**Kick-off: Roots vacuum booster pump**

Builders of vacuum furnaces and coating plants need to empty vessels faster than their backing pumps can. We will offer them a Roots booster that sits between vessel and backing pump. It is a middle-priced industrial product, 300 a year.

**Duty**
- Net pumping speed of at least 250 L/s; ultimate pressure of 0.1 Pa or lower with a two-stage backing pump.
- Clean, dry air or nitrogen. No oil may reach the gas.
- Continuous running indoors, at 5 to 40 °C.
- Operators sometimes start too early. The pump must begin to relieve itself before the pressure difference reaches 5 kPa, without power or controls.

**Connections**
- Inlet on top and outlet below, on one vertical line: ISO-F160, eight M10 on 200 mm.
- A second outlet at the side: ISO-F100, eight M8 on 145 mm.
- An M20 × 1.5 port on the inlet side for the plant's pressure switch.
- The inlet carries 40 kg of valve and pipe.
- Motor: the customers' stock type, IEC 112M, 4 kW, 2900 rpm, 380 V; flange 250, spigot 180, four M12 on 215, shaft 28 × 60 mm. It weighs 45 kg and is 340 mm long behind its flange.
- Cooling water at 2 bar. No water joint may open into oil or gas.
- It stands on the backing pump's flat frame, which is open under the outlet, on four M16 anchors.

**Limits**
- 1250 long, 650 wide and 650 mm high, with motor and shipping blanks.
- 400 kg with motor, for a 500 kg hoist.

**Service**
- Oil levels are read while it runs.
- The shaft seal is changed on site without disturbing the rotors' timing.
- No finger can reach a turning part.

**Means**
We have turning, milling, grinding, gear cutting, welding, assembly and leak testing. Regional suppliers offer forgings, iron and light-metal castings, sheet work, mouldings, extrusions, heat treatment and plating.

**Design reasoning**

## What the duty asks

Gas leaks back past rotors that do not touch, so I sweep about a fifth more than the net 250 L/s. At 2900 rpm, 6.25 L a turn gives 6.25 × 48.3 = 302 L/s.

Torque follows from pressure difference times volume per turn over 2π. At 4 kPa it is 4000 × 0.00625 / 6.28 = 4 N m. The motor gives 13.2 N m, which the gas reaches at 13 kPa. Relief that opens at 4 kPa leaves 9 kPa for the duct's resistance at full bypass flow, which must still be worked out. For strength I use the motor's peak of 29 N m.

The air presses each end cover on with about 5 kN. The motor hangs at one end, and the inlet carries 40 kg.

## Layout and relief

Vertical flow puts the two shafts side by side, 116 apart.

| Choice | Taken | Alternative | Why it loses |
|---|---|---|---|
| Motor | in line, on a flanged bracket; 1134 long | beside the pump, with a belt | 182 of body, 250 of motor flange and 293 to the side port make 725 wide, against 650 |
| Timing gears | at the end away from the motor | at the motor end | resetting the timing would mean removing motor, bracket and shaft seal |
| Relief | weighted poppet in a cored duct | spring-loaded valve | a spring's force rises with lift, just when the duct must pass most gas |
| Feet | two long rails | feet on the bearing plates | they would end at x = 210, with the centre of mass near 102 and the motor's tail at 792; the rails reach 505 |
| Shaft passages to the chamber | piston rings and labyrinth | lip seals | the lips would run dry on the gas side |

The poppet and its bush weigh 3.2 kg. On a seat of 100 that is 31.4 N / 7854 mm² = 4.0 kPa. Its lift of 25 is a quarter of the seat's bore, so the opening round its rim equals the seat's area. The duct runs from the outlet neck up the far wall to the inlet neck, inside the casing, with no pipe joints.

## Keeping hot rotors from touching

The rotors may run 60 K hotter than the casing. The fixed bearings are at the gear end. From there to the far rotor face is 347 mm, which grows 347 × 11.5e-6 × 60 = 0.24 mm. The cold end gaps are therefore 0.15 at the gear end and 0.35 at the drive end, which leaves 0.11 hot. The tips clear the bore by 0.25 and the lobes clear each other by 0.4; the same 60 K takes 0.06 and 0.08 of these.

Each two-lobed rotor is 166.6 across and 299.5 long, and is shrunk on its shaft against a collar. Two gears of 56 teeth, module 2, hold the lobes 90° apart. One gear's rim turns on its hub by more than half a tooth either way. It is set with feelers between the lobes, clamped by four M8 screws and dowelled. Half-ring shims under the fixed bearings' cartridges set the end gap.

## Keeping oil out of the gas

The oil stands 56 below the shafts. The gear teeth dip 4 and a slinger at each end dips 14. A sheet scoop turns the spray into a pocket above each bearing.

From the bearing inward, creeping oil meets a thrower, a labyrinth, a drained groove and two piston rings. Air left in an oil case would blow oil through these. A way in each bearing plate, 10 mm at its narrowest, therefore evacuates the case into the outlet throat. Its mouth lies 84 above the oil, under a tongue of the scoop.

## Shaft seal, water and coupling

Two lip seals run on a renewable sleeve of 32, at π × 0.032 × 48.3 = 4.9 m/s, with oil between them from a cup on top. Water passes round them through drilled galleries in solid iron, whose plugs all open to the outside air. A second water way is an unbroken copper hairpin in the gear sump, with its glands outside.

A jaw coupling joins the shafts. The bracket has two windows for access, so a clear sleeve covers the coupling behind them.

## Pieces, materials and processes

At 300 a year, patterns for sand castings pay. Dies do not.

| Pieces | Material | Process | What it asks of the shape |
|---|---|---|---|
| Casing, bearing plates, covers, rails, bracket | cast iron | sand casting, machining, paint | draft, even walls, rounded roots, machined pads |
| Rotors | ductile iron | sand casting, boring, milling, grinding, balancing | through cores in the lobes |
| Seal housing, labyrinth bushes | cast iron | turning from continuous-cast bar | round outlines, straight drilled ways |
| Shafts | C45 | turning, grinding | undercuts beside ground seats |
| Drive gear, gear rim | 42CrMo4 | hobbing, grinding, nitriding | open ends for the hob |
| Seal sleeves, wear sleeve | 42CrMo4 | turning, hardening, grinding | flat ends that can be ground square |
| Gear hub, cartridges, retainers, spacers, hub washer | C45 | turning; fits ground | plain steps |
| Valve seat, guide rod; poppet | stainless 304; 420 | turning; seat faces lapped | flat annular faces |
| Poppet bush; valve buffer | bronze CuSn12; FKM | turning; cutting | plain rings |
| Lid, port blanks | S235 | cut from plate, turned | flat discs and a square |
| Slingers, scoops; shims | DC01; stainless 304 | laser cutting, scoops bent | constant thickness |
| Cooling tube | copper | bending | one wide bend |
| Oil stem, water nipples | brass C360 | turning from hexagon bar | flats left from the bar |
| Sight bezel; gasket | stainless 304; NBR | turning; cutting | flat faces |
| Coupling guard | PC | sawn tube, drilled | a plain sleeve |

Motor, coupling, bearings, piston rings, lip seals, O-rings, oil cup, glasses, plugs and fasteners are bought.

## Building it from the chamber outward

1. Shrink the rotors on their shafts and balance each pair.
2. Press the valve seat into the casing and the bushes into the plates. Fit the gear-end plate, the rotors and the second plate. Blank the outlet, then fit the rails.
3. Fit sleeves, bearings and retainers. Set the end gap with shims, then add the scoops.
4. Shrink on the drive gear and the hub. Fit the rim, time it and dowel it.
5. Close both covers, with the cooling tube and sight glasses already in place.
6. Fit wear sleeve, seal housing, coupling, guard, bracket and motor.
7. Fit the oil cup and nipples, drop in the poppet and close its lid. Fill, test and blank the other ports.

## Check against the brief

- **Net speed, 250 L/s:** to be tested; 302 L/s is swept.
- **Ultimate pressure, 0.1 Pa:** to be tested; I expect 0.05 Pa.
- **Relief before 5 kPa:** met, it opens at 4.0 kPa. The difference at full bypass flow is to be tested.
- **No oil in the gas:** to be tested.
- **Rooms of 5 to 40 °C:** to be tested, with a cold start at 5. The gaps allow for the 60 K, but the hairpin has only about 0.005 m² under oil, so its share of the cooling must be worked out before release, then measured.
- **Ports, motor and frame:** met. Inlet and outlet have eight M10 on 200, the side port eight M8 on 145, and the switch port is M20 × 1.5. The bracket takes the motor's 180 spigot and four M12 on 215. The rails stand 230 apart, round an outlet flange of 225. Four holes of 18 take the M16 anchors.
- **Inlet load, 40 kg:** met; the heavier saddles carry about 1.3 kN each with it, under 1 MPa on their faces.
- **Size:** met, 1134 × 547 × 567.
- **Mass, 400 kg:** met. The nominal mass is 310 kg, but the pieces with shipping blanks add up to about 342 kg, so lifting is planned for that.
- **Water joints:** met, all open to the outside air. At 2 bar the copper tube carries 0.2 × 6 / 2 = 0.6 MPa; the joints' tightness is to be tested.
- **Oil levels:** to be tested; each sump has a glass and the cup a push-on cap, but where the oil stands in the glasses while running must be found.
- **Seal change:** met; motor, bracket and coupling come off, and the gears stay shut in.
- **Fingers:** met; the widest gap at the guard is 7 mm, at its motor end, and the fan's grille has openings of 8; the standard test finger of 12 passes neither.
- **Volume and price:** 300 a year suits these processes, but balancing and painting are not among our means and need suppliers. The price is not costed, and must be before release.

I accept these weak spots:
- Lifting needs two hoist rings at the inlet and a sling round the bracket, since the rails leave no room for slings round the plates.
- The poppet works only upright.
- Timing with feelers takes a skilled fitter.
- The water must be drained before frost.
- Corrosive gas would need plating and other seals.

design.py (build123d, millimetres) builds the pieces and their assembly, and ends with product, the parts list, where each made piece names the folder of its shop programs. Its other words: bodies: what moves as one, the first standing still; joins: how the copies of a body hold; joints: a tree, each at 0 in the pose drawn; after: joints that move first; holds_by: the pair that keeps a setting, or hand, or load; stops: copies that meet at the end of a range; couples: gears, screws, belts and cables; cables: drawn only; order: each copy with the way it comes from, and how far; show: about six seconds of the product at work; along: threaded on before the wire is fixed; yearly: how many are made in a year; spec: the ratings, loads, sizes and flows of such a product; drives: what moves each axis; tools: tool points with their payload; harnesses: wires and cables with their ends, holds and runs, cut to length; fills: oil, gas, sand, potting or vacuum in a vessel, not drawn. Part 1 of 4:

FILE: design.py
"""Roots vacuum booster, 300 L/s, with a gravity bypass valve and a flanged 4 kW motor."""

from functools import cache
from math import acos, atan, cos, degrees, hypot, pi, radians, sin, sqrt, tan

from build123d import *


# ---- Main sizes. A station is a distance along the shafts from the middle of the casing.
GEAR, DRIVE = -1, 1  # the two ends, as signs of x
ENDS = (GEAR, DRIVE)
FRONT, BACK = -1, 1  # the two sides, as signs of y
AXIS_Z = 321
CENTRES = 116
HALF = CENTRES / 2
NEAR, FAR = -HALF, HALF  # y of the drive shaft and of the driven shaft
BODY_R, DRUM_R = 124, 124.5
CASING_END = 150
PLATE_T = 60
PLATE_END = CASING_END + PLATE_T
PLATE_MID = CASING_END + PLATE_T / 2
COVER_FLANGE, COVER_SINK = 22, 9
GEAR_COVER_L = 112
DRIVE_OVAL_L, DRIVE_COVER_L, DRIVE_WALL = 48, 73, 10
BRACKET_AT, BRACKET_L = PLATE_END + DRIVE_COVER_L, 169
MOTOR_AT = BRACKET_AT + BRACKET_L
DRAFT, BOSS_BLEND = tan(radians(1)), 3
BREAK, CHAMFER, LEAD_IN = 0.5, 1, 2  # broken edges, chamfers, and the taper that starts a fit

# ---- Rotors: 6.25 L a turn, 302 L/s at 2900 rpm
TIP_R = 83.5
LOBE_GAP, TIP_GAP = 0.4, 0.25  # cold; they allow for rotors 60 K hotter than the casing
END_GAP = {GEAR: 0.15, DRIVE: 0.35}
BORE_R = TIP_R - LOBE_GAP / 2 + TIP_GAP
ROTOR_L = 2 * CASING_END - sum(END_GAP.values())
LOBE_HOLE, LOBE_HOLE_AT = 45, 53

# ---- Casing; heights are from the shafts
WALL_R = 103  # the barrel between its ribs
DUCT_R = 96  # the barrel inside the bypass duct
RIB_PITCH, RIB_T, RIBBED = 62, 9, 123
SIDE_RIB_T, SIDE_RIB_DRAFT = 9, tan(radians(6))
BLEND, RIB_EDGE, RIB_SWEEP = 4, 2.5, 12  # roots and edges of ribs, and their turn from barrel to neck
SHOULDER = [(69, 130), (81, 116, 12), (88, 66)]  # (y, z) of the roll beside each funnel
INLET_H, OUTLET_H = 217, -231
PORT_BORE, NECK_R, PORT_FLANGE_T = 150, 88, 16
FUNNEL_X, FUNNEL_Y, FUNNEL_TOP, FUNNEL_EDGE = 124, 58, 76, 7  # from the middle: along the barrel, across it, and under the flange
THROAT_X, THROAT_Y, THROAT_TOP = 108, 46, 58  # leaves each rotor enclosed over 196 degrees
ISO160 = dict(d=225, t=12, recess=153, circle=200, bolts=8, bolt=10, tap=20.5, ring=160)  # ISO 1609, ISO-F160; t is the blank's
ISO100 = dict(d=165, t=12, recess=102, circle=145, bolts=8, bolt=8, tap=13.5, ring=109)  # ISO 1609, ISO-F100 side outlet
ISO_RECESS = 4.5
TOWER_Y, TOWER_CORNER = 279, 7
TOWER_WALL, TOWER_ROOF, TOWER_FLOOR = 9, 32, (9, 31)  # the floor rises from the outlet flange to the far wall
SIDE_Y, SIDE_H, SIDE_BORE = 293, -110, 100
SIDE_WALL = SIDE_Y - TOWER_Y + TOWER_WALL
GAUGE_Y, GAUGE_H, GAUGE_BOSS, GAUGE_BLEND = -114, 198, 29, 1.2
GAUGE_TAP, GAUGE_BORE, GAUGE_DEPTH = 15, 10, 44
COVER_TAP, PLATE_TAP, LID_TAP = 19.5, 17, 18.5
EARTH_H, EARTH_BOSS, EARTH_TAP, LUG_T, LOCK_T = 30, 24, 13, 0.8, 0.8
BLANK_EDGE = 4
BLANK_SPIGOT, BLANK_PLAY = 2, 0.3

# ---- Bypass valve: 3.2 kg on a seat of 100 opens at 4 kPa
VALVE_Y, VALVE_OPENING = 196, 130
DECK_H, DECK_T = 100, 16
SEAT_BORE, SEAT_D, SEAT_T, SEAT_L, SEAT_FIT = 100, 112, 4, 14, 0.07
SEAT_LAND, SEAT_LIP, SEAT_COLLAR = 108, 1.5, 122
POPPET_H, POPPET_R, POPPET_RIM, POPPET_DISC, LIFT = 76, 40, 8.5, 14, 25
ROD_D, ROD_PLAY, BUSH_D, BUSH_L, BUSH_FIT = 14, 0.2, 20, 38, 0.04  # the play lets the poppet lie flat on its seat, and outlasts the bush's closing
ROD_SCREW, ROD_FLATS, ROD_HEAD = 16, 24, 15
ROD_ROOM, ROD_ROOM_L, VENT_D, VENT_AT = 16, BUSH_L + LIFT + 2, 4, 20
BUFFER_D, BUFFER_GRIP = 44, 1
LID_W, LID_T, LID_SPIGOT, LID_PITCH, LID_RING = 166, 12, 6, 131, 140
LID_CORNER, LID_EDGE, LID_PILOT = 7, 3, VALVE_OPENING - 0.1
BUFFER_T = INLET_H - LID_SPIGOT - DECK_H - SEAT_T - POPPET_H - LIFT

# ---- Joints between casing, plates and covers
SCREW_R = 109
SCREW_PITCH = (2 * pi * SCREW_R + 2 * CENTRES) / 10
SCREW_STEP = degrees(SCREW_PITCH / SCREW_R)
SUMP_R, SUMP_CORNER, OVAL_RING_R = 89, 6, 96
TROUGH, TROUGH_RS, BOSS_FACE = 46, (56, 87.5), 53  # the sump in a plate, and the sunk face of its bearing boss
PLATE_SCREWS = [(u, v) for u in (-45, 45) for v in (-SCREW_R, SCREW_R)]
PLATE_SINK, PLATE_SINK_D = 10, 15
DOWELS = [(-HALF - SCREW_R, 0), (HALF + SCREW_R, 0)]
DOWEL_D, DOWEL_L = 10, 90  # through a plate, into casing and cover
DOWEL_OUT = (DOWEL_L - PLATE_T) / 2
JACK_ANGLE, JACK_THREAD = 12, 15  # two cover screws, run into these holes, push a plate off its dowels
SLEEVE_CORD, THIN_CORD, CORD, PORT_CORD = 1.8, 2.65, 3.55, 5.3  # ISO 3601 O-rings, squeezed 22 to 24%; they are drawn round
GROOVES = {SLEEVE_CORD: (2.4, 1.4), THIN_CORD: (3.6, 2.0), CORD: (4.8, 2.7), PORT_CORD: (7.0, 4.0)}  # width and depth
PITCH = {4: 0.7, 5: 0.8, 6: 1, 8: 1.25, 10: 1.5, 12: 1.75}
FINE, PIPE_PITCH = 1.5, 1  # pitches of plugs, lock nuts and the guide rod; of oil and water fittings
CLEAR = {4: 4.5, 5: 5.5, 6: 6.6, 8: 9, 10: 11, 12: 13.5}
DRILL_POINT, TAP_RUN_OUT = 0.3, 2.5  # in diameters, and in pitches
SPOT, SPOT_D = 2, {10: 18, 12: 22, 20: 28, 27: 40}  # spot faces on castings

# ---- Covers
FLUTE_R, FLUTE_CORNER, FLUTE_ROOT = 98, 11, 1.5  # the recesses for the screws
FLUTE_FLOOR, FLUTE_MOUTH, FLUTE_EDGE = {GEAR: 20, DRIVE: 27}, 42, {GEAR: 6, DRIVE: 4}
DOME_AT, DOME_SWEEP, DOME_R, DOME_EDGE = 50, 240, 111, 8  # the gear cover draws in toward its end
BADGE_Y, BADGE_D, BADGE_RIM, BADGE_H = 100, 88, 6, 4
GEAR_WALL = 8
HOLLOW, HOLLOW_W = [(116, 38), (105, 94)], 42  # (radius, z) of the wall inside a lobe between two flutes
DRIVE_EDGE = 12
DRUM_ROOM_R, DRUM_HUB_R, DRUM_RIB = 87, 50, 28

# ---- Shaft stacks
ROTOR_SEAT, JOURNAL, GEAR_SEAT, NUT_THREAD = 42, 35, 32, 30
SHAFT_END = {"pump": 24, "motor": 28}
SLEEVE_L, SEAL_BORE, SEAL_SHOULDER, SEAL_LAND, THROWER_ROOM = 33.5, 62, 19.5, 26, 66
RING_D, RING_W, RING_T, RING_GAP, RING_ZS = 45, 2, 1.8, 0.2, (1.5, 5.5)  # two piston rings at each shaft passage
RING_PLAY, RING_GROWTH = 0.35, 0.3  # their side play, and the share of it that fitting leaves toward the chamber: a shaft 60 K over the casing grows 0.24
RING_LAND, RING_MOUTH = 8.5, 52  # their bore in the bush, and the 30 degree cone that closes them; a free ring hangs out to a radius of 24.9
CATCH_AT, CATCH_W, CATCH_D, CATCH_DRAIN = 17, 5, 56, 4  # the drained groove between rings and labyrinth
LABYRINTH_R, LABYRINTH_GAP, LABYRINTH_PLAY, LABYRINTH_FIT = 25, 0.2, 0.6, 0.06  # radius, gap, end play, and the bush's interference
CHAMBER_AT, CHAMBER = 21.5, 2  # the groove in the labyrinth
GUTTER_AT, GUTTER_W, GUTTER_D, DRIP_LIP_D = 22.5, 2, 55, 58  # it leads oil from the wall round the labyrinth's mouth
COLLAR_D, SLEEVE_PLAY, THROWER_D, THROWER_T, THROWER_CONE = 44, 0.04, 63, 2, 4
BEARING_AT = CASING_END + SLEEVE_L
BEARING_D, BEARING_W, RACE_D, RACE_GAP = 72, {GEAR: 27, DRIVE: 17}, 46.8, 0.04
BALL_D, BALL_CIRCLE, BALL_ROWS = 11, (JOURNAL + BEARING_D) / 2, {GEAR: 2, DRIVE: 1}
CARTRIDGE_D, CARTRIDGE_PLAY, CARTRIDGE_LIP, CARTRIDGE_BORE = 80, 0.02, 3, 65
FLOAT_PLAY, BEARING_PROUD = 0.02, 0.5  # a floating ring slides in G6; a fixed one stands out of its cartridge, so that the retainer always clamps it
SHIM_T, SHIM_BORE, SHIM_SPLIT = 0.5, 81, 10
WAVES, WAVE_D, WAVE_T, WAVE_STRIP, WAVE_BITE = 5, 71, 3, 0.6, 0.1
CARTRIDGE_FLOOR = SLEEVE_L - CARTRIDGE_LIP - 1
BOSS_AT = CASING_END + BOSS_FACE
RETAINER_D, RETAINER_T, RETAINER_CIRCLE, RETAINER_TAP = 106, 10, 94, 14
RETAINER_BORE, RETAINER_LIP, RETAINER_RECESS = 62, 47, 3
RETAINER_AT = BEARING_AT + BEARING_W[GEAR]
OIL_HOLE, OIL_DROP, OIL_DROP_AT = 7, 6, 26  # from a catch pocket to the outer side of its bearing
OIL_POCKET_W, OIL_POCKET_RS, OIL_POCKET_FLOOR = 32, (43, 63), 21
DRAIN_W, DRAIN_RS, DRAIN_FLOOR = 12, (22, 62), CATCH_AT - CATCH_W / 2
SCOOP_W, SCOOP_T, SCOOP_BEND, SCOOP_H, SCOOP_L, SCOOP_SLOPE = 2 * HALF - OIL_POCKET_W, 1.5, 2, 82, 38, 20
SCOOP_FOOT, SCOOP_KNEE, SCOOP_DAM, SCOOP_LEG, SCOOP_MOUTH = (15, 39), 53.5, 61, 10, 3
SCOOP_SCREWS = [(-9, 46), (9, 46)]
SHRINK_FIT, JOURNAL_FIT, GEAR_FIT = 0.04, 0.01, 0.02  # interference of rotors, bearings (k5) and gears; the lock nuts clamp bearings and gears
LAND_AT = 60  # the rotor bears on the shaft from here outward
STOP_D, STOP_L, STOP_ROOM = 48, 8, 52  # the shaft's collar at the gear end, and its room in the rotor
STOP_AT, STOP_SINK = CASING_END - STOP_L, STOP_L - END_GAP[GEAR]
RELIEF_W, RELIEF_T, RELIEF_R, THREAD_RELIEF, CENTRE_D = 3, 0.3, 0.8, 1.2, 6
RELIEF_RAMP = {RELIEF_T: 15, THREAD_RELIEF: 30}  # degrees, after DIN 509 E and DIN 76
STACK_AT = 230  # where the spacers end
TEETH, MODULE, FACE, BACKLASH = 56, 2, 24, 0.08  # backlash: each gear's share
HELIX = degrees(acos(TEETH * MODULE / CENTRES))
LEAD = pi * CENTRES / tan(radians(HELIX))
GEAR_L, GEAR_BOSS, GEAR_FILLET = 40, 50, 1.5
TEETH_AT = STACK_AT + GEAR_L - FACE
RIM_BORE, RIM_CIRCLE, RIM_SLOT, RIM_SWING = 60, 82, 10, 3.5  # the rim turns on its hub by more than half a tooth either way
HUB_FLANGE, HUB_FLANGE_D, HUB_PLAY = 11, 100, 0.04  # the spigot is ground to f6; shrinking the hub on swells it by 0.011, and the rim still turns by hand
PIN_D, PIN_L, PIN_FIT = 6, 32, 0.02
PULLER_TAP = 14  # two M8 holes in the drive gear take a puller; in the hub, the holes of the rim screws do
SLINGER_R, SLINGER_T, SLINGER_NOTCHES, SLINGER_NOTCH = 70, 2, 8, (10, 8)
NUT_D, NUT_T, NUT_FACE, NUT_SLOT, TAB_T, TABS = 45, 7, 38, 2, 1.25, 13  # KM6 and MB6
TAB_W, TAB_R, TAB_FLOOR, TAB_PLAY = 5, 12.8, 12.5, 0.2
NUT_AT = {GEAR: STACK_AT + GEAR_L, DRIVE: STACK_AT}
THREAD_L, NUT_DRAW = 12, 5  # the thread beyond the stack, and how far the seat stops short of the nut
KEYS = {"gear": (10, 8, 28, 5), "pump": (8, 7, 22, 4), "motor": (8, 7, 45, 4)}  # DIN 6885 A: b, h, l, t1
KEYWAY_CORNER, KEY_CHAMFER, KEY_PLAY = 0.5, 0.6, 0.3
GEAR_KEY_AT, PUMP_KEY_AT, MOTOR_KEY_AT = 248, 343, -32
NECK_D, WEAR_AT, WEAR_SEAT, WEAR_SEAT_L, NOSE_END = 28, 288, 25, 38, 357  # the drive shaft beyond its lock nut
NOSE_CENTRE, NOSE_TAP = 11, 19  # a centre with an M8 thread, after DIN 332 D
HUB_WASHER_D, HUB_WASHER_T, HUB_WASHER_ROOT, HUB_WASHER_PLAY, HUB_WASHER_DRAW = 29, 6, 0.5, 0.2, 1  # the shaft's end plate; its spigot stops short of the shaft
WEAR_D, WEAR_PLAY, WEAR_RAMP, WEAR_RING_AT = 32, 0.01, 3, 32  # the sleeve under the lip seals, a push fit on its seat

# ---- Pump-out ways: each oil case is evacuated into the outlet throat, past neither piston rings nor rotors
WAY_D, WAY_AT, WAY_LEAN = 10, 16, 7  # the gallery down a plate; it leans to pass the lowest cover screw
WAY_MOUTH_H, WAY_RISE, WAY_MOUTH_D, WAY_SINK = 28, 20, 12, 3  # its mouth lies behind the slinger, and rises inward, so that oil runs back
WAY_PORT_H, WAY_PORT_L = -84, CASING_END - THROAT_X + 2  # where it crosses into the casing, inside the O-ring
WAY_RIB_W, WAY_RIB_TOP = 28, 30  # the rib that takes it through the oil
WAY_PLUG, WAY_PLUG_L, WAY_TAP, WAY_SPOT = 14, 10, 13, 16  # the gallery has this thread's core size
BAFFLE_AT, BAFFLE_W, BAFFLE_L, BAFFLE_SLOPE = 37, 15, 17, 30  # the scoop's tongue over the mouth

# ---- Oil and water
OIL_H, SIGHT_H = -56, -63  # at rest the oil stands two thirds up the large glass: the teeth dip 4, the slingers 14
PLUG_D, PLUG_Y, PLUG_TAP, SEAL_WASHER_T = 20, 46, 16, 1.5
PLUG_L, PLUG_WALL = 14, BODY_R - SUMP_R + 2
PLUG_Z = {GEAR: 23, DRIVE: 19}
FILLER_ANGLE = 48  # the drive cover's filler, on the far shoulder
SIGHT_D, SIGHT_BOSS, SIGHT_CIRCLE, SIGHT_RING = 76, 9, 64, 45
SIGHT_BORE, SIGHT_DEPTH, SIGHT_TAP, BEZEL_SINK = 40, 26, 10.5, 9
BEZEL_T, BEZEL_BORE, BEZEL_BEVEL = 11, 46, 3
GLASS_D, GLASS_T, GLASS_PLAY, GASKET_T, GASKET_SQUEEZE = 54, 5, 0.4, 2, 0.4
SMALL_SIGHT_Y, SMALL_SIGHT_D, SMALL_SIGHT_L, SMALL_SIGHT_BOSS, SMALL_SIGHT_WALL = 82, 27, 10, 40, 12
COOLER_D, COOLER_T, COOLER_H, COOLER_ZS = 8, 1, -79, (18, 50)
COOLER_BEND_Y, COOLER_PAD_Y, COOLER_TAIL_Y, COOLER_THREAD = 25, 136, 172, 8
COOLER_SPOT, COOLER_SINK, COOLER_PORT, COOLER_TAP, COOLER_WAY, COOLER_WALL = 26, 30, 12, 10, 8.5, 62
PILOT_D, PILOT_H, PILOT_PLAY = 146, 4, 0.06
HOUSING_AT = BRACKET_AT + PILOT_H
HOUSING_SPIGOT, HOUSING_FLOOR, HOUSING_L, HOUSING_CIRCLE = 58, 41, 43, 126
HOUSING_RING, HOUSING_TAP, PORT_R, PORT_SPOT = 63, 17, 70, 18
HOUSING_D, HOUSING_PLAY, OIL_ROOM, OIL_WAY = 142, 0.04, 40, 5
GALLERY_R, GALLERY_Z, GALLERY_D, GALLERY_MOUTH, WATER_PORT_L = 34, 34, 8, 57, 25  # three sides of a square round the lip seals
GALLERY_PLUG, GALLERY_PLUG_L, GALLERY_TAP, GALLERY_SPOT, GALLERY_SINK = 10, 8, 10, 12, 9
CLIP_D, CLIP_T, CLIP_GROOVE = 49.5, 1.75, 1.85  # DIN 472
LIP_D, LIP_W, LIP_ZS = 47, 7, (9, 32)
CUP_AT, CUP_H, NIPPLE_AT, NIPPLE_L, PIPE_THREAD = 310, 118, 318, 86.5, 12
CUP_D, CUP_L, CUP_WALL, CUP_NECK, CUP_NECK_L, CUP_THREAD, CAP_D, CAP_SKIRT, CAP_T, CAP_VENT = 44, 68, 2, 28, 15, 26, 49, 8, 5, 1.5
PIPE_D, PIPE_BORE, PIPE_SCREW, PIPE_TAP, PIPE_WASHER_T = 16, 6, 12, 12, 1.5
PIPE_FLATS, FLATS_L, PIPE_RELIEF = 17, 10, 0.7
HOSE_TAIL, HOSE_D, BARB, BARB_ZS, BARB_RAMP, BARB_L = 36, 12, 0.6, (-19, -13, -7), 2.5, 4  # for a hose of 11 bore

# ---- Bracket, coupling and motor (IEC 112M, B5: flange 250, spigot 180, four M12 on 215, shaft 28 x 60)
BRACKET_FLANGE, BRACKET_CIRCLE = 18, 176
BRACKET_RIM, BAND_W, BAND_R = 27, 21.5, 126.5  # the ring that takes the motor, and its band outside
WINDOW_AT, WINDOW_ANGLE, WINDOW_CORNER, WINDOW_EDGE = 23, 78, 7, 2
LABEL_AT, LABEL_L, LABEL_W, LABEL_LEAN, LABEL_SLOPE = 93, 80, 52, 15, 25  # the raised pad for the pump's label
STUD_BOSS, STUD_BOSS_H = 24, 12
MOTOR_TAP, BRACKET_TAP, BRACKET_PAD_R = 23, 23, 99
CUP_HOLE, NIPPLE_HOLE, BRACKET_WALL = 40, 28, 9  # a long 17 socket passes either hole
COUPLING_AT, COUPLING_D, COUPLING_DISC = 373, 72, 11
JAW_GAP, JAW_PLAY, JAW_R, JAW_ANGLE, SPIDER_BORE = 20, 0.5, 19, 40, 30
HUB_D = {"pump": 50, "motor": 54}
HUB_L = {"pump": 32, "motor": MOTOR_AT - COUPLING_AT - JAW_GAP / 2}  # one stops on the wear sleeve, the other on the motor shaft's shoulder
WEAR_L = COUPLING_AT - JAW_GAP / 2 - HUB_L["pump"] - WEAR_AT
HUB_WASHER_SPIGOT = COUPLING_AT - JAW_GAP / 2 - NOSE_END - HUB_WASHER_DRAW
SET_SCREW_AT = {"pump": 25, "motor": 38}
GUARD_D, GUARD_T, GUARD_PLAY, GUARD_SEAT, GUARD_GAP, GUARD_TAP, HUB_ROOM = 100, 3, 0.6, 15, 1, 11, 57  # the clear sleeve round the coupling
GUARD_AT = HOUSING_AT + HOUSING_L
GUARD_L = MOTOR_AT - GUARD_GAP - GUARD_AT
MOTOR_FLANGE, MOTOR_FLANGE_T, MOTOR_SPIGOT, MOTOR_CIRCLE = 250, 14, 180, 215
MOTOR_L, MOTOR_NOSE, MOTOR_JOURNAL, SPIGOT_H = 340, 60, 30, 4
CAP_SINK = 2  # the bearing cap lies behind the shaft's shoulder
SHIELD = [(40, CAP_SINK), (46, 6), (78, 6), (82, -SPIGOT_H)]  # (radius, z) of the dish inside the spigot
FRAME_R, FRAME_L = 97, 285
FRAME = [(88, MOTOR_FLANGE_T, 4), (88, 28), (94, 28), (94, 62), (FRAME_R, 66), (FRAME_R, FRAME_L, 10)]  # (radius, z) behind the flange
FINS, FIN_PITCH = 11, 13  # in each of four banks; one more stands between two banks
FIN_R, FIN_T, FIN_EDGE, FIN_RAMP, FIN_STARTS = 112, 4, 1.5, 15, (33, 43)
FAN_AT, FAN_R, FAN_HUB_R, FAN_T, FAN_L, BLADES = 290, 80, 20, 3, 30, 7
COWL_AT, COWL_T, COWL_EDGE, COWL_SCREW_AT, COWL_SCREWS, COWL_TAP = 237, 1.5, 34, 266, (90, 210, 330), 13
GRILLE_RS, GRILLE_PITCH, GRILLE_HOLE = (15, 72), 11, 8
RATING_W, RATING_H, RATING_T, RATING_AT, RATING_ANGLE = 82, 36, 0.6, 147, 131.5
BOX_AT, BOX_TILT, BOX_FLOOR, BOX_RIM, BOX_TOP = 144, 8, 119, 148, 172
BOX_W, BOX_H, BOX_LIP, BOX_LID_T = 102, 112, 6, 5
BOX_WALL, BOX_CORNER, BOX_NECK, BOX_TAP = 4, 8, 18, 10
HOOD_W, HOOD_H, HOOD_CORNER, HOOD_EDGE, HOOD_DRAFT = 106, 108, 16, 5, 8  # the raised middle of the box's lid
BOX_SCREWS = [(u * (BOX_W / 2 - 2), v * (BOX_H / 2 - 2)) for u in (-1, 1) for v in (-1, 1)]
GLAND_H, GLAND_D, GLAND_THREAD, GLAND_L, CABLE_D = 131, 20, 6, 18, 8
EYE_R, EYE_BOSS, EYE_TAP = 118, 24, 16
EYE_SHANK, EYE_COLLAR, EYE_RING, EYE_WIRE, EYE_H = 13, 20, 23, 8, 17
BOARD_AT, BOARD_T, LINK_L, PHASES, EARTH_STUD = -26, 10, 20, (-22, 0, 22), (2, -44)
BOARD_W, BOARD_L, LINK_W, LINK_T, TERMINAL_D, TERMINAL_L, TERMINAL_FOOT = 38, 66, 10, 1, 5, 14, 3

# ---- Rails
RAIL_Y, RAIL_W, RAIL_EDGE = 115, 94, 5
RAIL_FROM, RAIL_TO = -303, 505
FOOT_T, FOOT_CORNER, BEAM_H, BEAM_CORNER = 31, 7, 45, 30
ANCHORS, ANCHOR_D = (-283, 487), 18
PAD_L, PAD_H, PAD_RAMP = 62, 2.5, 5
UPRIGHT_IN, UPRIGHT_OUT, UPRIGHT_LEAN = 147, 212, 2
GUSSET = [(462, FOOT_T, 12), (UPRIGHT_OUT, 188, 8)]  # (x, z, radius) under the motor
RAIL_TOES = {"front": [(-UPRIGHT_OUT, 180, 60), (-267, FOOT_T, 8)], "rear": [(-UPRIGHT_OUT, 105, 250), (-241, FOOT_T, 8)]}
RAIL_FACE = [(-RAIL_W, 18, 40), (-54, 227, 7), (-29, 243)]  # (y, z, radius) of the leaning outer face
SADDLE_ANGLE, SADDLE_R, SADDLE_T, SADDLE_TAP = 51, 122, 24, 21.5
SADDLE_W, SADDLE_L, SADDLE_RELIEF_R, SADDLE_RELIEF_W = PLATE_T - 1, 120, BODY_R + 1, 20
POCKET_W, POCKET_BACK, POCKET_MOUTH, POCKET_EDGE = 38, 24, 40, 1.5
RAIL_WALL, RAIL_HOLLOWS = 8, [[(214, 0), (436, 0), (434, 37, 6), (218, 172, 8)], [(-140, 0), (140, 0), (138, 36, 8), (-138, 36, 8)]]  # (x, z, radius)

# ---- Standard parts. Screws: (thread, length); washers: (bore, diameter, thickness)
COVER_SCREW, PLATE_SCREW, RAIL_SCREW, FRAME_SCREW, HOUSING_SCREW, SMALL_SCREW = (10, 90), (8, 65), (12, 45), (12, 40), (8, 60), (6, 30)  # ISO 4762
RIM_SCREW, HUB_SCREW, SCOOP_SCREW = (8, 40), (8, 30), (6, 12)  # ISO 4762
FLANGE_BOLT, SIDE_BOLT, EARTH_BOLT = (10, 30), (8, 25), (8, 12)  # ISO 4017
SET_SCREW, BEZEL_SCREW, PAN_SCREW, MOTOR_STUD, STUD_OUT = (6, 10), (4, 20), (5, 12), (12, 50), 16
WASHERS = {8: (8.4, 16, 1.6), 10: (10.5, 20, 2)}  # ISO 7089
SPRING_WASHERS = {6: (6.1, 9.9, 1.6), 8: (8.1, 12.7, 2), 12: (12.2, 18, 2.5)}  # DIN 7980
MOTOR_WASHER, RIM_WASHER = (12.2, 21.1, 2.5), (8.4, 21, 4)  # DIN 127 B, DIN 7349
PLUG_WASHER, ROD_WASHER, PIPE_WASHER = (20.2, 26, SEAL_WASHER_T), (16.2, 22, SEAL_WASHER_T), (12.2, 16, PIPE_WASHER_T)  # DIN 7603


# ---- Sketches and features that many pieces share
def polar(r, angle, about=(0, 0)):
    return (about[0] + r * cos(radians(angle)), about[1] + r * sin(radians(angle)))


def circle_of(d, n, start=None, about=(0, 0)):
    """Places on a bolt circle; they straddle the centre lines unless a start is given."""
    return [polar(d / 2, (180 / n if start is None else start) + 360 * k / n, about) for k in range(n)]


def cover_screws():
    """Ten places at even steps round the oval, each with its outward angle."""
    arcs = [(side + k * SCREW_STEP, u) for side, u in ((0, HALF), (180, -HALF)) for k in (-1.5, -0.5, 0.5, 1.5)]
    return [(polar(SCREW_R, a, (u, 0)), a) for a, u in arcs + [(90, 0), (270, 0)]]


def upper_lobes():
    """The places half way between those screws, from side to side over the top."""
    lobes = [(side * u, 90 - side * lean) for side in (-1, 1) for u, lean in ((SCREW_PITCH / 2, 0), (HALF, 90 - SCREW_STEP), (HALF, 90))]
    return [(polar(SCREW_R, a, (u, 0)), a) for u, a in lobes]


def outline(points, plane=Plane.XY):
    """A closed outline; a third number rounds that corner, or chamfers it if it is negative."""
    with BuildSketch() as sketch:
        with BuildLine():
            Polyline(*[p[:2] for p in points], close=True)
        make_face()
        for u, v, size in (p for p in points if len(p) > 2):
            corner = sketch.vertices().sort_by_distance((u, v, 0))[0]
            if size > 0:
                fillet(corner, size)
            else:
                chamfer(corner, -size)
    return plane * sketch.face()


def both_sides(half):
    """An outline from its half at positive u."""
    return half + [(-p[0], *p[1:]) for p in reversed(half)]


def oval(r, plane=Plane.XY):
    with BuildSketch() as sketch:
        SlotCenterToCenter(CENTRES, 2 * r)
    return plane * sketch.face()


def half_section(points):
    """A sketch of (radius, z), to revolve about Z."""
    return outline(points, Plane.XZ)


def turned(points):
    """A round boss or cutter, to be placed on a piece."""
    with BuildPart() as part:
        revolve(half_section(points))
    return part.part


def oval_body(points):
    """A profile of (radius, z) carried round both shafts."""
    with BuildPart() as part:
        extrude(outline(both_sides(points), Plane.YZ.offset(-HALF)), CENTRES, dir=(1, 0, 0))
        for side in (-1, 1):
            plane = Plane((side * HALF, 0, 0), x_dir=(0, -side, 0), z_dir=(-side, 0, 0))
            revolve(outline([(0, points[0][1]), *points, (0, points[-1][1])], plane), Axis((side * HALF, 0, 0), (0, 0, 1)), 180)
    return part.part


def sharp_edges(shape, inside):
    """The inside corners, or the outside edges, that are not yet rounded."""
    sides = {}
    for face in shape.faces():
        for edge in face.edges():
            sides.setdefault(edge, []).append((face.normal_at(edge @ 0.5), edge % 0.5))
    turn = lambda a, b: a[0].cross(b[0]).dot(b[1] if inside else a[1])
    return [edge for edge, pair in sides.items() if len(pair) == 2 and turn(*pair) > 0.1]


def blend(part, r, where=lambda p: True):
    """Fillets the inside corners whose middle lies at such a place."""
    fillet([e for e in sharp_edges(part.part, inside=True) if where(e @ 0.5)], r)


def round_off(part, r, where=lambda p: True):
    """Fillets the outside edges whose middle lies at such a place."""
    fillet([e for e in sharp_edges(part.part, inside=False) if where(e @ 0.5)], r)


def boss(face, d, height):
    """A cast boss behind a face, with draft."""
    return face * Rot(0, 0, -90) * turned([(0, 0), (d / 2, 0), (d / 2 + height * DRAFT, -height), (0, -height)])


def placed(tool, faces, places):
    """Copies at places on one face, or on each of several."""
    return [face * Pos(*p) * tool for face in ([faces] if isinstance(faces, Plane) else faces) for p in places]


def cut(tools):
    add(tools, mode=Mode.SUBTRACT)


def drill(faces, places, d, depth, point=False, counterbore=None):
    """Holes from a face into the piece behind it; a blind one ends flat, or in the drill's point if point is set. counterbore: (diameter, depth)."""
    mouth = [(counterbore[0] / 2, 0), (counterbore[0] / 2, -counterbore[1]), (d / 2, -counterbore[1])] if counterbore else [(d / 2, 0)]
    cut(placed(turned([(0, 0), *mouth, (d / 2, -depth), (0, -depth - DRILL_POINT * d * point)]), faces, places))


def tap(faces, places, d, depth, pitch=None, through=None):
    """Tapped holes: the core hole goes 2.5 pitches deeper, or right through a wall."""
    pitch = pitch or PITCH[d]
    core, deep = d - pitch, through or depth + TAP_RUN_OUT * pitch
    tip = deep if through else deep + DRILL_POINT * core
    cut(placed(turned([(0, 0), (d / 2, 0), (d / 2, -depth), (core / 2, -depth), (core / 2, -deep), (0, -tip)]), faces, places))


def spot_face(faces, d, height=SPOT + 1):
    drill([face.offset(height) for face in faces], MIDDLE, d, height)


def ring_groove(face, bore, cord):
    """A face groove for an O-ring."""
    wide, deep = GROOVES[cord]
    cut(face * turned([(bore / 2, 0), (bore / 2 + wide, 0), (bore / 2 + wide, -deep), (bore / 2, -deep)]))


def shaft_slot(floor, z, length, wide):
    """The floor of a round-ended slot along a shaft, on its +X side."""
    with BuildSketch(mode=Mode.PRIVATE) as sketch:
        SlotOverall(length, wide, rotation=90)
    return Plane.YZ.offset(floor) * Pos(0, z) * sketch.face()


def key_seat(key, d, z):
    b, _, length, t1 = KEYS[key]
    return shaft_slot(d / 2 - t1, z, length, b)


def keyway_top(key, d):
    _, h, _, t1 = KEYS[key]
    return d / 2 + h - t1 + KEY_PLAY


def keyway_section(key, d):
    b, top = KEYS[key][0], keyway_top(key, d)
    return outline([(0, -b / 2), (top, -b / 2, KEYWAY_CORNER), (top, b / 2, KEYWAY_CORNER), (0, b / 2)])


def keyway(key, d, z0, z1):
    extrude(level(z0) * keyway_section(key, d), z1 - z0, dir=(0, 0, 1), mode=Mode.SUBTRACT)


def centre_hole(z, inward, size=CENTRE_D):
    """(radius, z) of a 60 degree centre in the end of a shaft, from its point to its mouth."""
    return [(0, z + inward * size / 2 / tan(radians(30))), (size / 2, z)]


def hexagon(flats, z0, z1, mode=Mode.ADD):
    extrude(outline(circle_of(flats / cos(pi / 6), 6, 0), Plane.XY.offset(z0)), z1 - z0, dir=(0, 0, 1), mode=mode)


@cache
def plain_ring(bore, d, length):
    with BuildPart() as part:
        with BuildSketch():
            Circle(d / 2)
            Circle(bore / 2, mode=Mode.SUBTRACT)
        extrude(amount=length)
    return part.part


def level(z):
    return Plane.XY.offset(z)


def radial(r, angle, z, about=(0, 0)):
    """A plane that looks outward from an axis along Z."""
    return Plane((*polar(r, angle, about), z), x_dir=(0, 0, 1), z_dir=(*polar(1, angle), 0))


UNDERSIDE = Plane((0, 0, 0), x_dir=(1, 0, 0), z_dir=(0, 0, -1))
MIDDLE, SHAFTS = [(0, 0)], [(NEAR, 0), (FAR, 0)]
COVER_SCREWS = [place for place, _ in cover_screws()]
WAY_TOP = WAY_MOUTH_H + (BOSS_FACE - WAY_AT) * tan(radians(WAY_RISE))
WAY_PORT = [((WAY_TOP - WAY_PORT_H) * tan(radians(WAY_LEAN)), WAY_PORT_H)]


# ---- Casing: origin in the middle of the chamber, axes as in the pump; it parts at y = 0
INLET_FACE = level(INLET_H)
OUTLET_FACE = UNDERSIDE.offset(-OUTLET_H)
SIDE_FACE = Plane((0, SIDE_Y, SIDE_H), x_dir=(1, 0, 0), z_dir=(0, 1, 0))
GAUGE_FACE = Plane((0, GAUGE_Y, GAUGE_H), x_dir=(1, 0, 0), z_dir=(0, -1, 0))
EARTH_FACE = SIDE_FACE.shift_origin((0, SIDE_Y, EARTH_H))
LID_FACE = Plane((0, VALVE_Y, INLET_H))
PORTS = ((INLET_FACE, ISO160), (OUTLET_FACE, ISO160), (SIDE_FACE, ISO100))
LID_BOLTS = circle_of(LID_PITCH * sqrt(2), 4)
OUTSIDE = HALF + BODY_R + 15  # clear of the barrel


def tower_plan(wall, z, far=TOWER_Y):
    """The neck and the bypass tower, seen from above."""
    r, far = NECK_R - wall, far - wall
    with BuildSketch() as sketch:
        with BuildLine():
            arc = CenterArc((0, 0), r, 179, 182)
            x = (arc @ 1).X - (far - (arc @ 1).Y) * DRAFT
            Polyline(arc @ 1, (x, far), (-x, far), arc @ 0)
        make_face()
        fillet(sketch.vertices().group_by(Axis.Y)[-1], TOWER_CORNER)
    return level(z) * sketch.face()


def across(side):
    """The plane x = 0; u runs from the parting toward that side, and v upward."""
    return Plane((0, 0, 0), x_dir=(0, side, 0), z_dir=(side, 0, 0))


def barrel_quarter():
    """Its arc stops 1 degree short of the top, and runs on straight for draft."""
    with BuildSketch() as sketch:
        with BuildLine():
            arc = CenterArc((HALF, 0), BODY_R, 0, 89)
            Polyline(arc @ 1, (0, (arc @ 1).Y + (arc @ 1).X * DRAFT), (0, 0), arc @ 0)
        make_face()
    return sketch.face()


def between_ribs(side, x0, x1):
    """The room from one rib's flank to the next; it widens from the parting, for draft."""
    tip, lean = HALF + BODY_R, (HALF + BODY_R) * DRAFT
    with BuildPart() as part:
        extrude(outline([(x0 + lean, 0), (x0 - lean, 2 * side * tip), (x1 + lean, 2 * side * tip), (x1 - lean, 0)]), -OUTLET_H, dir=(0, 0, 1))
    return part.part


def bay(side, x0, x1, roof):
    """The hollow on the barrel between two ribs, from the side rib up to a roof of (u, v)."""
    floor = [(u, SIDE_RIB_T / 2 + (HALF + BODY_R - u) * SIDE_RIB_DRAFT) for u in (roof[-1][0], OUTSIDE)]
    with BuildPart() as part:
        with BuildSketch(across(side)) as section:
            add(outline([*roof, *floor]))
            with Locations((HALF, 0)):
                Circle(WALL_R, mode=Mode.SUBTRACT)
            fillet([v for v in section.vertices() if HALF < v.X < HALF + WALL_R and v.Y < WALL_R], BLEND + 3)
        extrude(amount=CASING_END, dir=(1, 0, 0))
        add(between_ribs(side, x0, x1), mode=Mode.INTERSECT)
    return part.part


def flange_back(height):
    """(u, v) of a port flange's back, which thickens toward the parting for draft."""
    return [(u, height - PORT_FLANGE_T + (u - ISO160["d"] / 2) * DRAFT) for u in (OUTSIDE, 0)]


def neck_bay(height):
    """Between the hoop ribs the hollow runs on up the neck to the flange."""
    with BuildPart() as part:
        add(bay(FRONT, RIB_T / 2, RIB_PITCH - RIB_T / 2, flange_back(height)))
        Cylinder(NECK_R, 2 * height, mode=Mode.SUBTRACT)
        round_off(part, BLEND + 2, lambda p: RIB_T < p.X < RIB_PITCH - RIB_T and p.Y > -NECK_R)
        round_off(part, BLEND, lambda p: p.Y > 1 - OUTSIDE)
    return part.part


def funnel(x, y, x_top, top, edge):
    """A wedge on the barrel that spreads a round port along the rotors."""
    with BuildPart() as part:
        extrude(outline(both_sides([(x, -2 * edge), (x, BODY_R - edge, 3 * edge), (x_top, top)]), Plane.XZ), y, both=True, taper=1.5)
        round_off(part, edge, lambda p: abs(p.Y) > y - 1 and abs(p.X) > 1)
    return part.part


def casing_eighth(side, height, floor=None):
    """The outside from the middle to the drive end, from the parting to one side, and from the shafts up to a port."""
    rim, rib, roof = ISO160["d"] / 2, RIB_PITCH + RIB_T / 2, [(OUTSIDE, SHOULDER[0][1]), *SHOULDER]
    raw = lambda p: 1 < p.X < CASING_END - 1 and abs(p.Y) > 1 and 1 < p.Z < height - 1
    slope = (FUNNEL_X - FUNNEL_TOP) / (height - PORT_FLANGE_T - BODY_R)
    peak = BODY_R + (FUNNEL_X - NECK_R / 2) / slope
    with BuildPart() as flange:
        extrude(outline([(0, height), (OUTSIDE, height), *flange_back(height)], across(side)), OUTSIDE, dir=(1, 0, 0))
        Cylinder(rim, 3 * height, rotation=(0, 0, 180), mode=Mode.INTERSECT)
        if side == BACK:
            round_off(flange, RIB_EDGE, raw)
    with BuildPart() as part:
        extrude(tower_plan(0, 0), 1.5 * height, both=True)  # neck and tower
        add(funnel(FUNNEL_X + FUNNEL_EDGE * slope, FUNNEL_Y, NECK_R / 2, peak, FUNNEL_EDGE))
        for plane in (Plane.XY, Plane.YZ, Plane((0, 0, 0), z_dir=(0, side, 0))):
            split(bisect_by=plane)
        blend(part, 2 * BLEND)
        split(bisect_by=level(height), keep=Keep.BOTTOM)
        if floor:  # the tower's underside
            near, far = (height - rise for rise in floor)
            extrude(outline([(0, height), (0, near + 3), (rim + 5 * BLEND, near, rim), (TOWER_Y + 1, far), (TOWER_Y + 1, height)], Plane.YZ), rim, both=True, mode=Mode.SUBTRACT)
            round_off(part, BLEND, lambda p: p.X > 1 and p.Y > rim and p.Z > BODY_R)
        with BuildPart() as barrel:
            extrude(across(side) * barrel_quarter(), CASING_END, dir=(1, 0, 0))
            if side == BACK:
                cut([bay(side, -rib, RIBBED, roof)])
                blend(barrel, BLEND)
                round_off(barrel, RIB_EDGE, raw)
        blend(part, BLEND + 2)
        add(flange.part)
        blend(part, BLEND + 1)
        if side == FRONT:  # on the far side the tower takes the place of the ribs
            with BuildPart():  # the hoop ribs run on up the neck, flush with the flange's rim
                extrude(flange.faces().sort_by(Axis.Z)[-1], -height)
                cut([between_ribs(side, rib, OUTSIDE)])
            cut([bay(side, rib, RIBBED, roof)])
            blend(part, RIB_SWEEP, lambda p: p.X < RIB_PITCH)
            blend(part, BLEND)
            cut([neck_bay(height)])
            round_off(part, RIB_EDGE, raw)
    return part.part


@cache
def casing_outside():
    upper = casing_eighth(FRONT, INLET_H).fuse(casing_eighth(BACK, INLET_H), tol=0.001)
    lower = casing_eighth(FRONT, -OUTLET_H).fuse(casing_eighth(BACK, -OUTLET_H, TOWER_FLOOR), tol=0.001)
    with BuildPart() as part:
        add([upper, lower.mirror(Plane.XY)])
        mirror(about=Plane.YZ)
        add([boss(GAUGE_FACE, GAUGE_BOSS, BLEND - GAUGE_Y - NECK_R), boss(SIDE_FACE, ISO100["d"], SIDE_WALL), boss(EARTH_FACE, EARTH_BOSS, SIDE_WALL)])
        blend(part, GAUGE_BLEND, lambda p: hypot(p.X, p.Z - GAUGE_H) < GAUGE_BOSS)
        blend(part, BOSS_BLEND, lambda p: p.Y > VALVE_Y)
    return part.part


@cache
def casing_passages():
    """The cored gas ways: necks, throats, valve chamber and bypass duct."""
    near, far, sill = THROAT_Y / 2, TOWER_Y - TOWER_WALL + 1, DECK_H + SPOT
    roof, floor = INLET_H - TOWER_ROOF, OUTLET_H + TOWER_ROOF
    with BuildPart() as part:
        with BuildSketch(Plane.YZ) as ways:
            add(outline([(near, sill), (far, sill), (far, roof), (near, roof)]))
            add(outline([(near, floor), (ISO160["d"] / 2, floor + 1), (far, OUTLET_H + TOWER_FLOOR[1] + TOWER_WALL + 2), (far, DECK_H - DECK_T), (near, DECK_H - DECK_T)]))
            add(oval(DUCT_R), mode=Mode.SUBTRACT)
            fillet(ways.vertices().sort_by_distance((VALVE_Y - SEAT_D, DECK_H - DECK_T, 0))[0], BLEND + 2)
        extrude(amount=NECK_R, dir=(1, 0, 0), both=True)
        extrude(tower_plan(TOWER_WALL, OUTLET_H), INLET_H - OUTLET_H, dir=(0, 0, 1), mode=Mode.INTERSECT)
        round_off(part, BLEND)
        for way, height in ((Plane.XY, INLET_H), (UNDERSIDE, -OUTLET_H)):
            add(way * turned([(0, sill), (PORT_BORE / 2, sill, 2 * BLEND), (PORT_BORE / 2, height), (0, height)]))
            add(way * funnel(THROAT_X, THROAT_Y, THROAT_TOP, height - PORT_FLANGE_T - BLEND, FUNNEL_EDGE))
    return part.part


def end_face(end):
    return Plane((end * CASING_END, 0, 0), x_dir=(0, end, 0), z_dir=(end, 0, 0))


def flange_holes(flange):
    return circle_of(flange["circle"], flange["bolts"])


@cache
def make_casing():
    """It is lifted by hoist rings in the inlet flange's holes."""
    ends = [end_face(end) for end in ENDS]
    with BuildPart() as part:
        add(casing_outside())
        cut(casing_passages())
        drill(end_face(DRIVE), SHAFTS, 2 * BORE_R, 2 * CASING_END)  # the rotors' chamber
        tap(ends, COVER_SCREWS, 10, COVER_TAP)
        tap(ends, PLATE_SCREWS, 8, PLATE_TAP)
        drill(ends, DOWELS, DOWEL_D, DOWEL_OUT + 1)
        drill(ends, WAY_PORT, WAY_D, WAY_PORT_L)  # from the oil cases into the outlet throat
        drill(LID_FACE, MIDDLE, SEAT_D, INLET_H - DECK_H + DECK_T + 1, counterbore=(VALVE_OPENING, INLET_H - DECK_H))  # for the valve
        tap(LID_FACE, LID_BOLTS, 10, LID_TAP)
        drill([INLET_FACE, OUTLET_FACE], MIDDLE, ISO160["recess"], ISO_RECESS)
        tap([INLET_FACE, OUTLET_FACE], flange_holes(ISO160), ISO160["bolt"], ISO160["tap"])
        drill(SIDE_FACE, MIDDLE, SIDE_BORE, SIDE_WALL + 1, counterbore=(ISO100["recess"], ISO_RECESS))
        tap(SIDE_FACE, flange_holes(ISO100), ISO100["bolt"], ISO100["tap"])
        tap(GAUGE_FACE, MIDDLE, PLUG_D, GAUGE_TAP, FINE)
        drill(GAUGE_FACE, MIDDLE, GAUGE_BORE, GAUGE_DEPTH)
        tap(EARTH_FACE, MIDDLE, 8, EARTH_TAP)
    return part.part


def port_blank(flange):
    """A blank for an ISO-F flange: it centres in the recess and carries its own O-ring."""
    r, t, lip = flange["d"] / 2, flange["t"], (flange["recess"] - BLANK_PLAY) / 2
    with BuildPart() as part:
        revolve(half_section([(0, -BLANK_SPIGOT), (lip, -BLANK_SPIGOT, -BREAK), (lip, 0), (r, 0, -CHAMFER), (r, t, BLANK_EDGE), (0, t)]))
        ring_groove(UNDERSIDE, flange["ring"], PORT_CORD)
        drill(level(t), flange_holes(flange), CLEAR[flange["bolt"]], t)
    return part.part


def make_port_blank():
    return port_blank(ISO160)


def make_side_blank():
    return port_blank(ISO100)


# ---- Bypass valve
def make_valve_lid():
    with BuildPart() as part:
        with BuildSketch():
            RectangleRounded(LID_W, LID_W, LID_CORNER)
        extrude(amount=LID_T)
        fillet(part.edges().group_by(Axis.Z)[-1], LID_EDGE)
        with BuildSketch():
            Circle(LID_PILOT / 2)
        extrude(amount=-LID_SPIGOT)
        chamfer(part.edges().sort_by(Axis.Z)[0], BREAK)
        ring_groove(UNDERSIDE, LID_RING, CORD)
        drill(level(LID_T), LID_BOLTS, CLEAR[10], LID_T)
        drill(level(LID_T), MIDDLE, ROD_SCREW, LID_T + LID_SPIGOT)  # M16 x 1.5
    return part.part


ROD_THREAD = SEAL_WASHER_T + LID_T + LID_SPIGOT
VENT_FACE = radial(POPPET_R, 0, VENT_AT)


def make_guide_rod():
    r, screw, corner = (ROD_D - ROD_PLAY) / 2, ROD_SCREW / 2, round(ROD_FLATS / cos(pi / 6)) / 2
    tip = -(ROD_THREAD + BUFFER_T + LIFT + BUSH_L)
    stem = [*centre_hole(tip, 1), (r - CHAMFER, tip), (r, tip + LEAD_IN), (r, -ROD_THREAD)]
    neck = [(screw, CHAMFER - ROD_THREAD), (screw, -RELIEF_W), (screw - THREAD_RELIEF, -RELIEF_W), (screw - THREAD_RELIEF, 0)]
    head = [(corner, 0), (corner, ROD_HEAD - LEAD_IN), (ROD_FLATS / 2 - CHAMFER, ROD_HEAD), (0, ROD_HEAD)]
    with BuildPart() as part:
        revolve(half_section(stem + neck + head))
        hexagon(ROD_FLATS, tip, ROD_HEAD, Mode.INTERSECT)
    return part.part


def make_valve_seat():
    r, fit, land, collar = SEAT_BORE / 2, (SEAT_D + SEAT_FIT) / 2, SEAT_LAND / 2, SEAT_COLLAR / 2
    with BuildPart() as part:
        revolve(half_section([(r, -SEAT_L), (fit - BREAK, -SEAT_L), (fit, LEAD_IN - SEAT_L), (fit, 0), (collar, 0),
                    (collar, SEAT_T - SEAT_LIP), (land + SEAT_LIP, SEAT_T - SEAT_LIP), (land, SEAT_T), (r, SEAT_T)]))
    return part.part


def make_poppet():
    rim = SEAT_LAND / 2
    with BuildPart() as part:
        revolve(half_section([(0, 0), (rim, 0, -BREAK), (rim, POPPET_RIM), (POPPET_R, POPPET_DISC, BOSS_BLEND), (POPPET_R, POPPET_H, -CHAMFER), (0, POPPET_H)]))
        drill(level(POPPET_H), MIDDLE, ROD_ROOM, ROD_ROOM_L, point=True)
        drill(level(POPPET_H), MIDDLE, BUSH_D, BUSH_L)
        chamfer(part.faces().sort_by(Axis.Z)[-1].inner_wires()[0].edges(), BREAK)
        drill(VENT_FACE, MIDDLE, VENT_D, POPPET_R)  # vents the room under the rod
    return part.part


def make_poppet_bush():
    r = (BUSH_D + BUSH_FIT) / 2
    with BuildPart() as part:
        revolve(half_section([(ROD_D / 2, 0), (r - BREAK, 0), (r, LEAD_IN), (r, BUSH_L), (ROD_D / 2, BUSH_L, -BREAK)]))
    return part.part


def make_valve_buffer():
    return plain_ring(ROD_D - BUFFER_GRIP, BUFFER_D, BUFFER_T)


# ---- Rails: y = 0 is the inner face, and the pump's axes hold otherwise
SADDLE_WAY = Vector(0, -cos(radians(SADDLE_ANGLE)), -sin(radians(SADDLE_ANGLE)))


def saddle(x, r):
    """A plane on the front rail, r from the drive shaft, that looks along its screw."""
    return Plane(Vector(x, RAIL_Y + NEAR, AXIS_Z) + SADDLE_WAY * r, x_dir=(1, 0, 0), z_dir=SADDLE_WAY)


UPRIGHTS = (-PLATE_MID, PLATE_MID)
ANCHOR_HOLES = [(x, -RAIL_W / 2) for x in ANCHORS]


def rail_pocket(x):
    """The recess in an upright, whose slanting roof takes the screw."""
    roof, front = saddle(x, SADDLE_R + SADDLE_T + SPOT), -RAIL_W - RAIL_EDGE
    back, mouth = roof.from_local_coords((0, -POCKET_BACK)), roof.from_local_coords((0, POCKET_MOUTH))
    section = [(back.Y, back.Z, BLEND + 1), (back.Y, FOOT_T + 3, BLEND + 1), (front, FOOT_T), (front, mouth.Z + 1), (mouth.Y, mouth.Z)]
    with BuildPart() as part:
        extrude(outline(section, Plane.YZ.offset(x)), POCKET_W, both=True)
        extrude(outline(both_sides([(POCKET_W / 2 + 0.5, front - 1), (POCKET_W / 2 - 2, 0)]), Plane((x, 0, 0))), AXIS_Z, dir=(0, 0, 1), mode=Mode.INTERSECT)
        round_off(part, BLEND, lambda p: p.Y > -RAIL_W and p.Z < mouth.Z)
    return part.part

@cache
def rail_casting(which):
    """The outside of a rail before its floor pads and saddles are cut."""
    low, top = -2 * RAIL_EDGE, RAIL_FACE[-1][1]
    gap = [(UPRIGHT_OUT, top + RAIL_EDGE), (UPRIGHT_IN, top + RAIL_EDGE), (UPRIGHT_IN - UPRIGHT_LEAN, BEAM_H, BEAM_CORNER)]
    side = [(RAIL_FROM, low), (RAIL_TO, low), (RAIL_TO, FOOT_T, FOOT_CORNER), *GUSSET, *both_sides(gap), *RAIL_TOES[which], (RAIL_FROM, FOOT_T, FOOT_CORNER)]
    with BuildPart() as part:
        extrude(outline(side, Plane.XZ), RAIL_W + 1, taper=1)
        extrude(outline([(1, low - 1), (-RAIL_W, low - 1), *RAIL_FACE, (1, top + 1)], Plane.YZ), RAIL_TO + 1, both=True, mode=Mode.INTERSECT)
        rim = [e for face in part.faces() if face.normal_at().Y < -0.5 for e in face.edges()]
        fillet([e for e in rim if rim.count(e) == 1 and low / 2 < e.center().Z < top - 1], RAIL_EDGE)
        for x0, x1 in ((RAIL_FROM + PAD_L, UPRIGHT_IN - PAD_RAMP), (UPRIGHT_OUT, RAIL_TO - PAD_L - PAD_RAMP)):  # three pads stand on the floor
            extrude(outline([(x0 - PAD_RAMP, low), (x1 + PAD_RAMP, low), (x1, PAD_H, PAD_H), (x0, PAD_H, PAD_H)], Plane.XZ), RAIL_W + 1, taper=-1, mode=Mode.SUBTRACT)
        cut([rail_pocket(x) for x in UPRIGHTS])
        round_off(part, POCKET_EDGE, lambda p: abs(abs(p.X) - PLATE_MID) < POCKET_W / 2 + 1 and p.Y < -RAIL_W / 2 and p.Z > FOOT_T / 2)
    return part.part


def rail(which):
    with BuildPart() as part:
        add(rail_casting(which))
        split(bisect_by=Plane.XY)
        for x in UPRIGHTS:
            with BuildSketch(saddle(x, SADDLE_R)):
                Rectangle(SADDLE_W + SADDLE_RELIEF_W, SADDLE_L)
            extrude(amount=-RAIL_W / 2, mode=Mode.SUBTRACT)
            with BuildSketch(saddle(x, SADDLE_RELIEF_R)):  # relieved beside the plate
                with GridLocations(SADDLE_W + SADDLE_RELIEF_W, 0, 2, 1):
                    Rectangle(SADDLE_RELIEF_W, SADDLE_L)
            extrude(amount=-RAIL_EDGE, mode=Mode.SUBTRACT)
        seats = [saddle(x, SADDLE_R + SADDLE_T) for x in UPRIGHTS]
        spot_face(seats, SPOT_D[12])
        drill(seats, MIDDLE, CLEAR[12], SADDLE_T)
        cut(rail_cores())
        drill(level(FOOT_T), ANCHOR_HOLES, ANCHOR_D, FOOT_T)
    return part.part


@cache
def rail_cores():
    """The long gusset and the beam are hollow from below."""
    (y0, z0, bend), (y1, z1, _), _ = RAIL_FACE
    section = [(-RAIL_WALL, 0), (-RAIL_WALL - z1 * DRAFT, z1), (y1 + RAIL_WALL + 1, z1), (y0 + RAIL_WALL + 1, z0, bend - RAIL_WALL), (y0 + RAIL_WALL, 0)]
    with BuildPart() as part:
        for hollow in RAIL_HOLLOWS:
            extrude(outline(hollow, Plane.XZ), RAIL_W)
        extrude(outline(section, Plane.YZ), RAIL_TO, both=True, mode=Mode.INTERSECT)
        round_off(part, BLEND, lambda p: p.Z > 1)
    return part.part


def make_front_rail():
    return rail("front")


def make_rear_rail():
    with BuildPart() as part:
        add(mirror(rail("rear"), Plane.XZ, mode=Mode.PRIVATE))
    return part.part


# ---- Bearing plates and covers: Z points away from the chamber, Y up
RAIL_FLATS = [radial(SADDLE_R, angle, PLATE_T / 2, (u, 0)) for u, angle in ((-HALF, 180 + SADDLE_ANGLE), (HALF, -SADDLE_ANGLE))]
RETAINER_SCREWS = [p for at in SHAFTS for p in circle_of(RETAINER_CIRCLE, 4, about=at)]
JACK_HOLES = [polar(SCREW_R, side + JACK_ANGLE, at) for side, at in zip((180, 0), SHAFTS)]
WAY_L, WAY_MOUTH_L = round((WAY_TOP + BODY_R) / cos(radians(WAY_LEAN))) - SPOT, (BOSS_FACE - WAY_AT) / cos(radians(WAY_RISE)) - WAY_SINK
WAY_FOOT, WAY_DEPTH = radial(WAY_L, 270 + WAY_LEAN, WAY_AT, (0, WAY_TOP)), WAY_L + WAY_D / 2 + 1
WAY_MOUTH = Plane((0, WAY_TOP, WAY_AT), x_dir=(1, 0, 0), z_dir=(0, *polar(1, 90 + WAY_RISE))).offset(WAY_MOUTH_L)
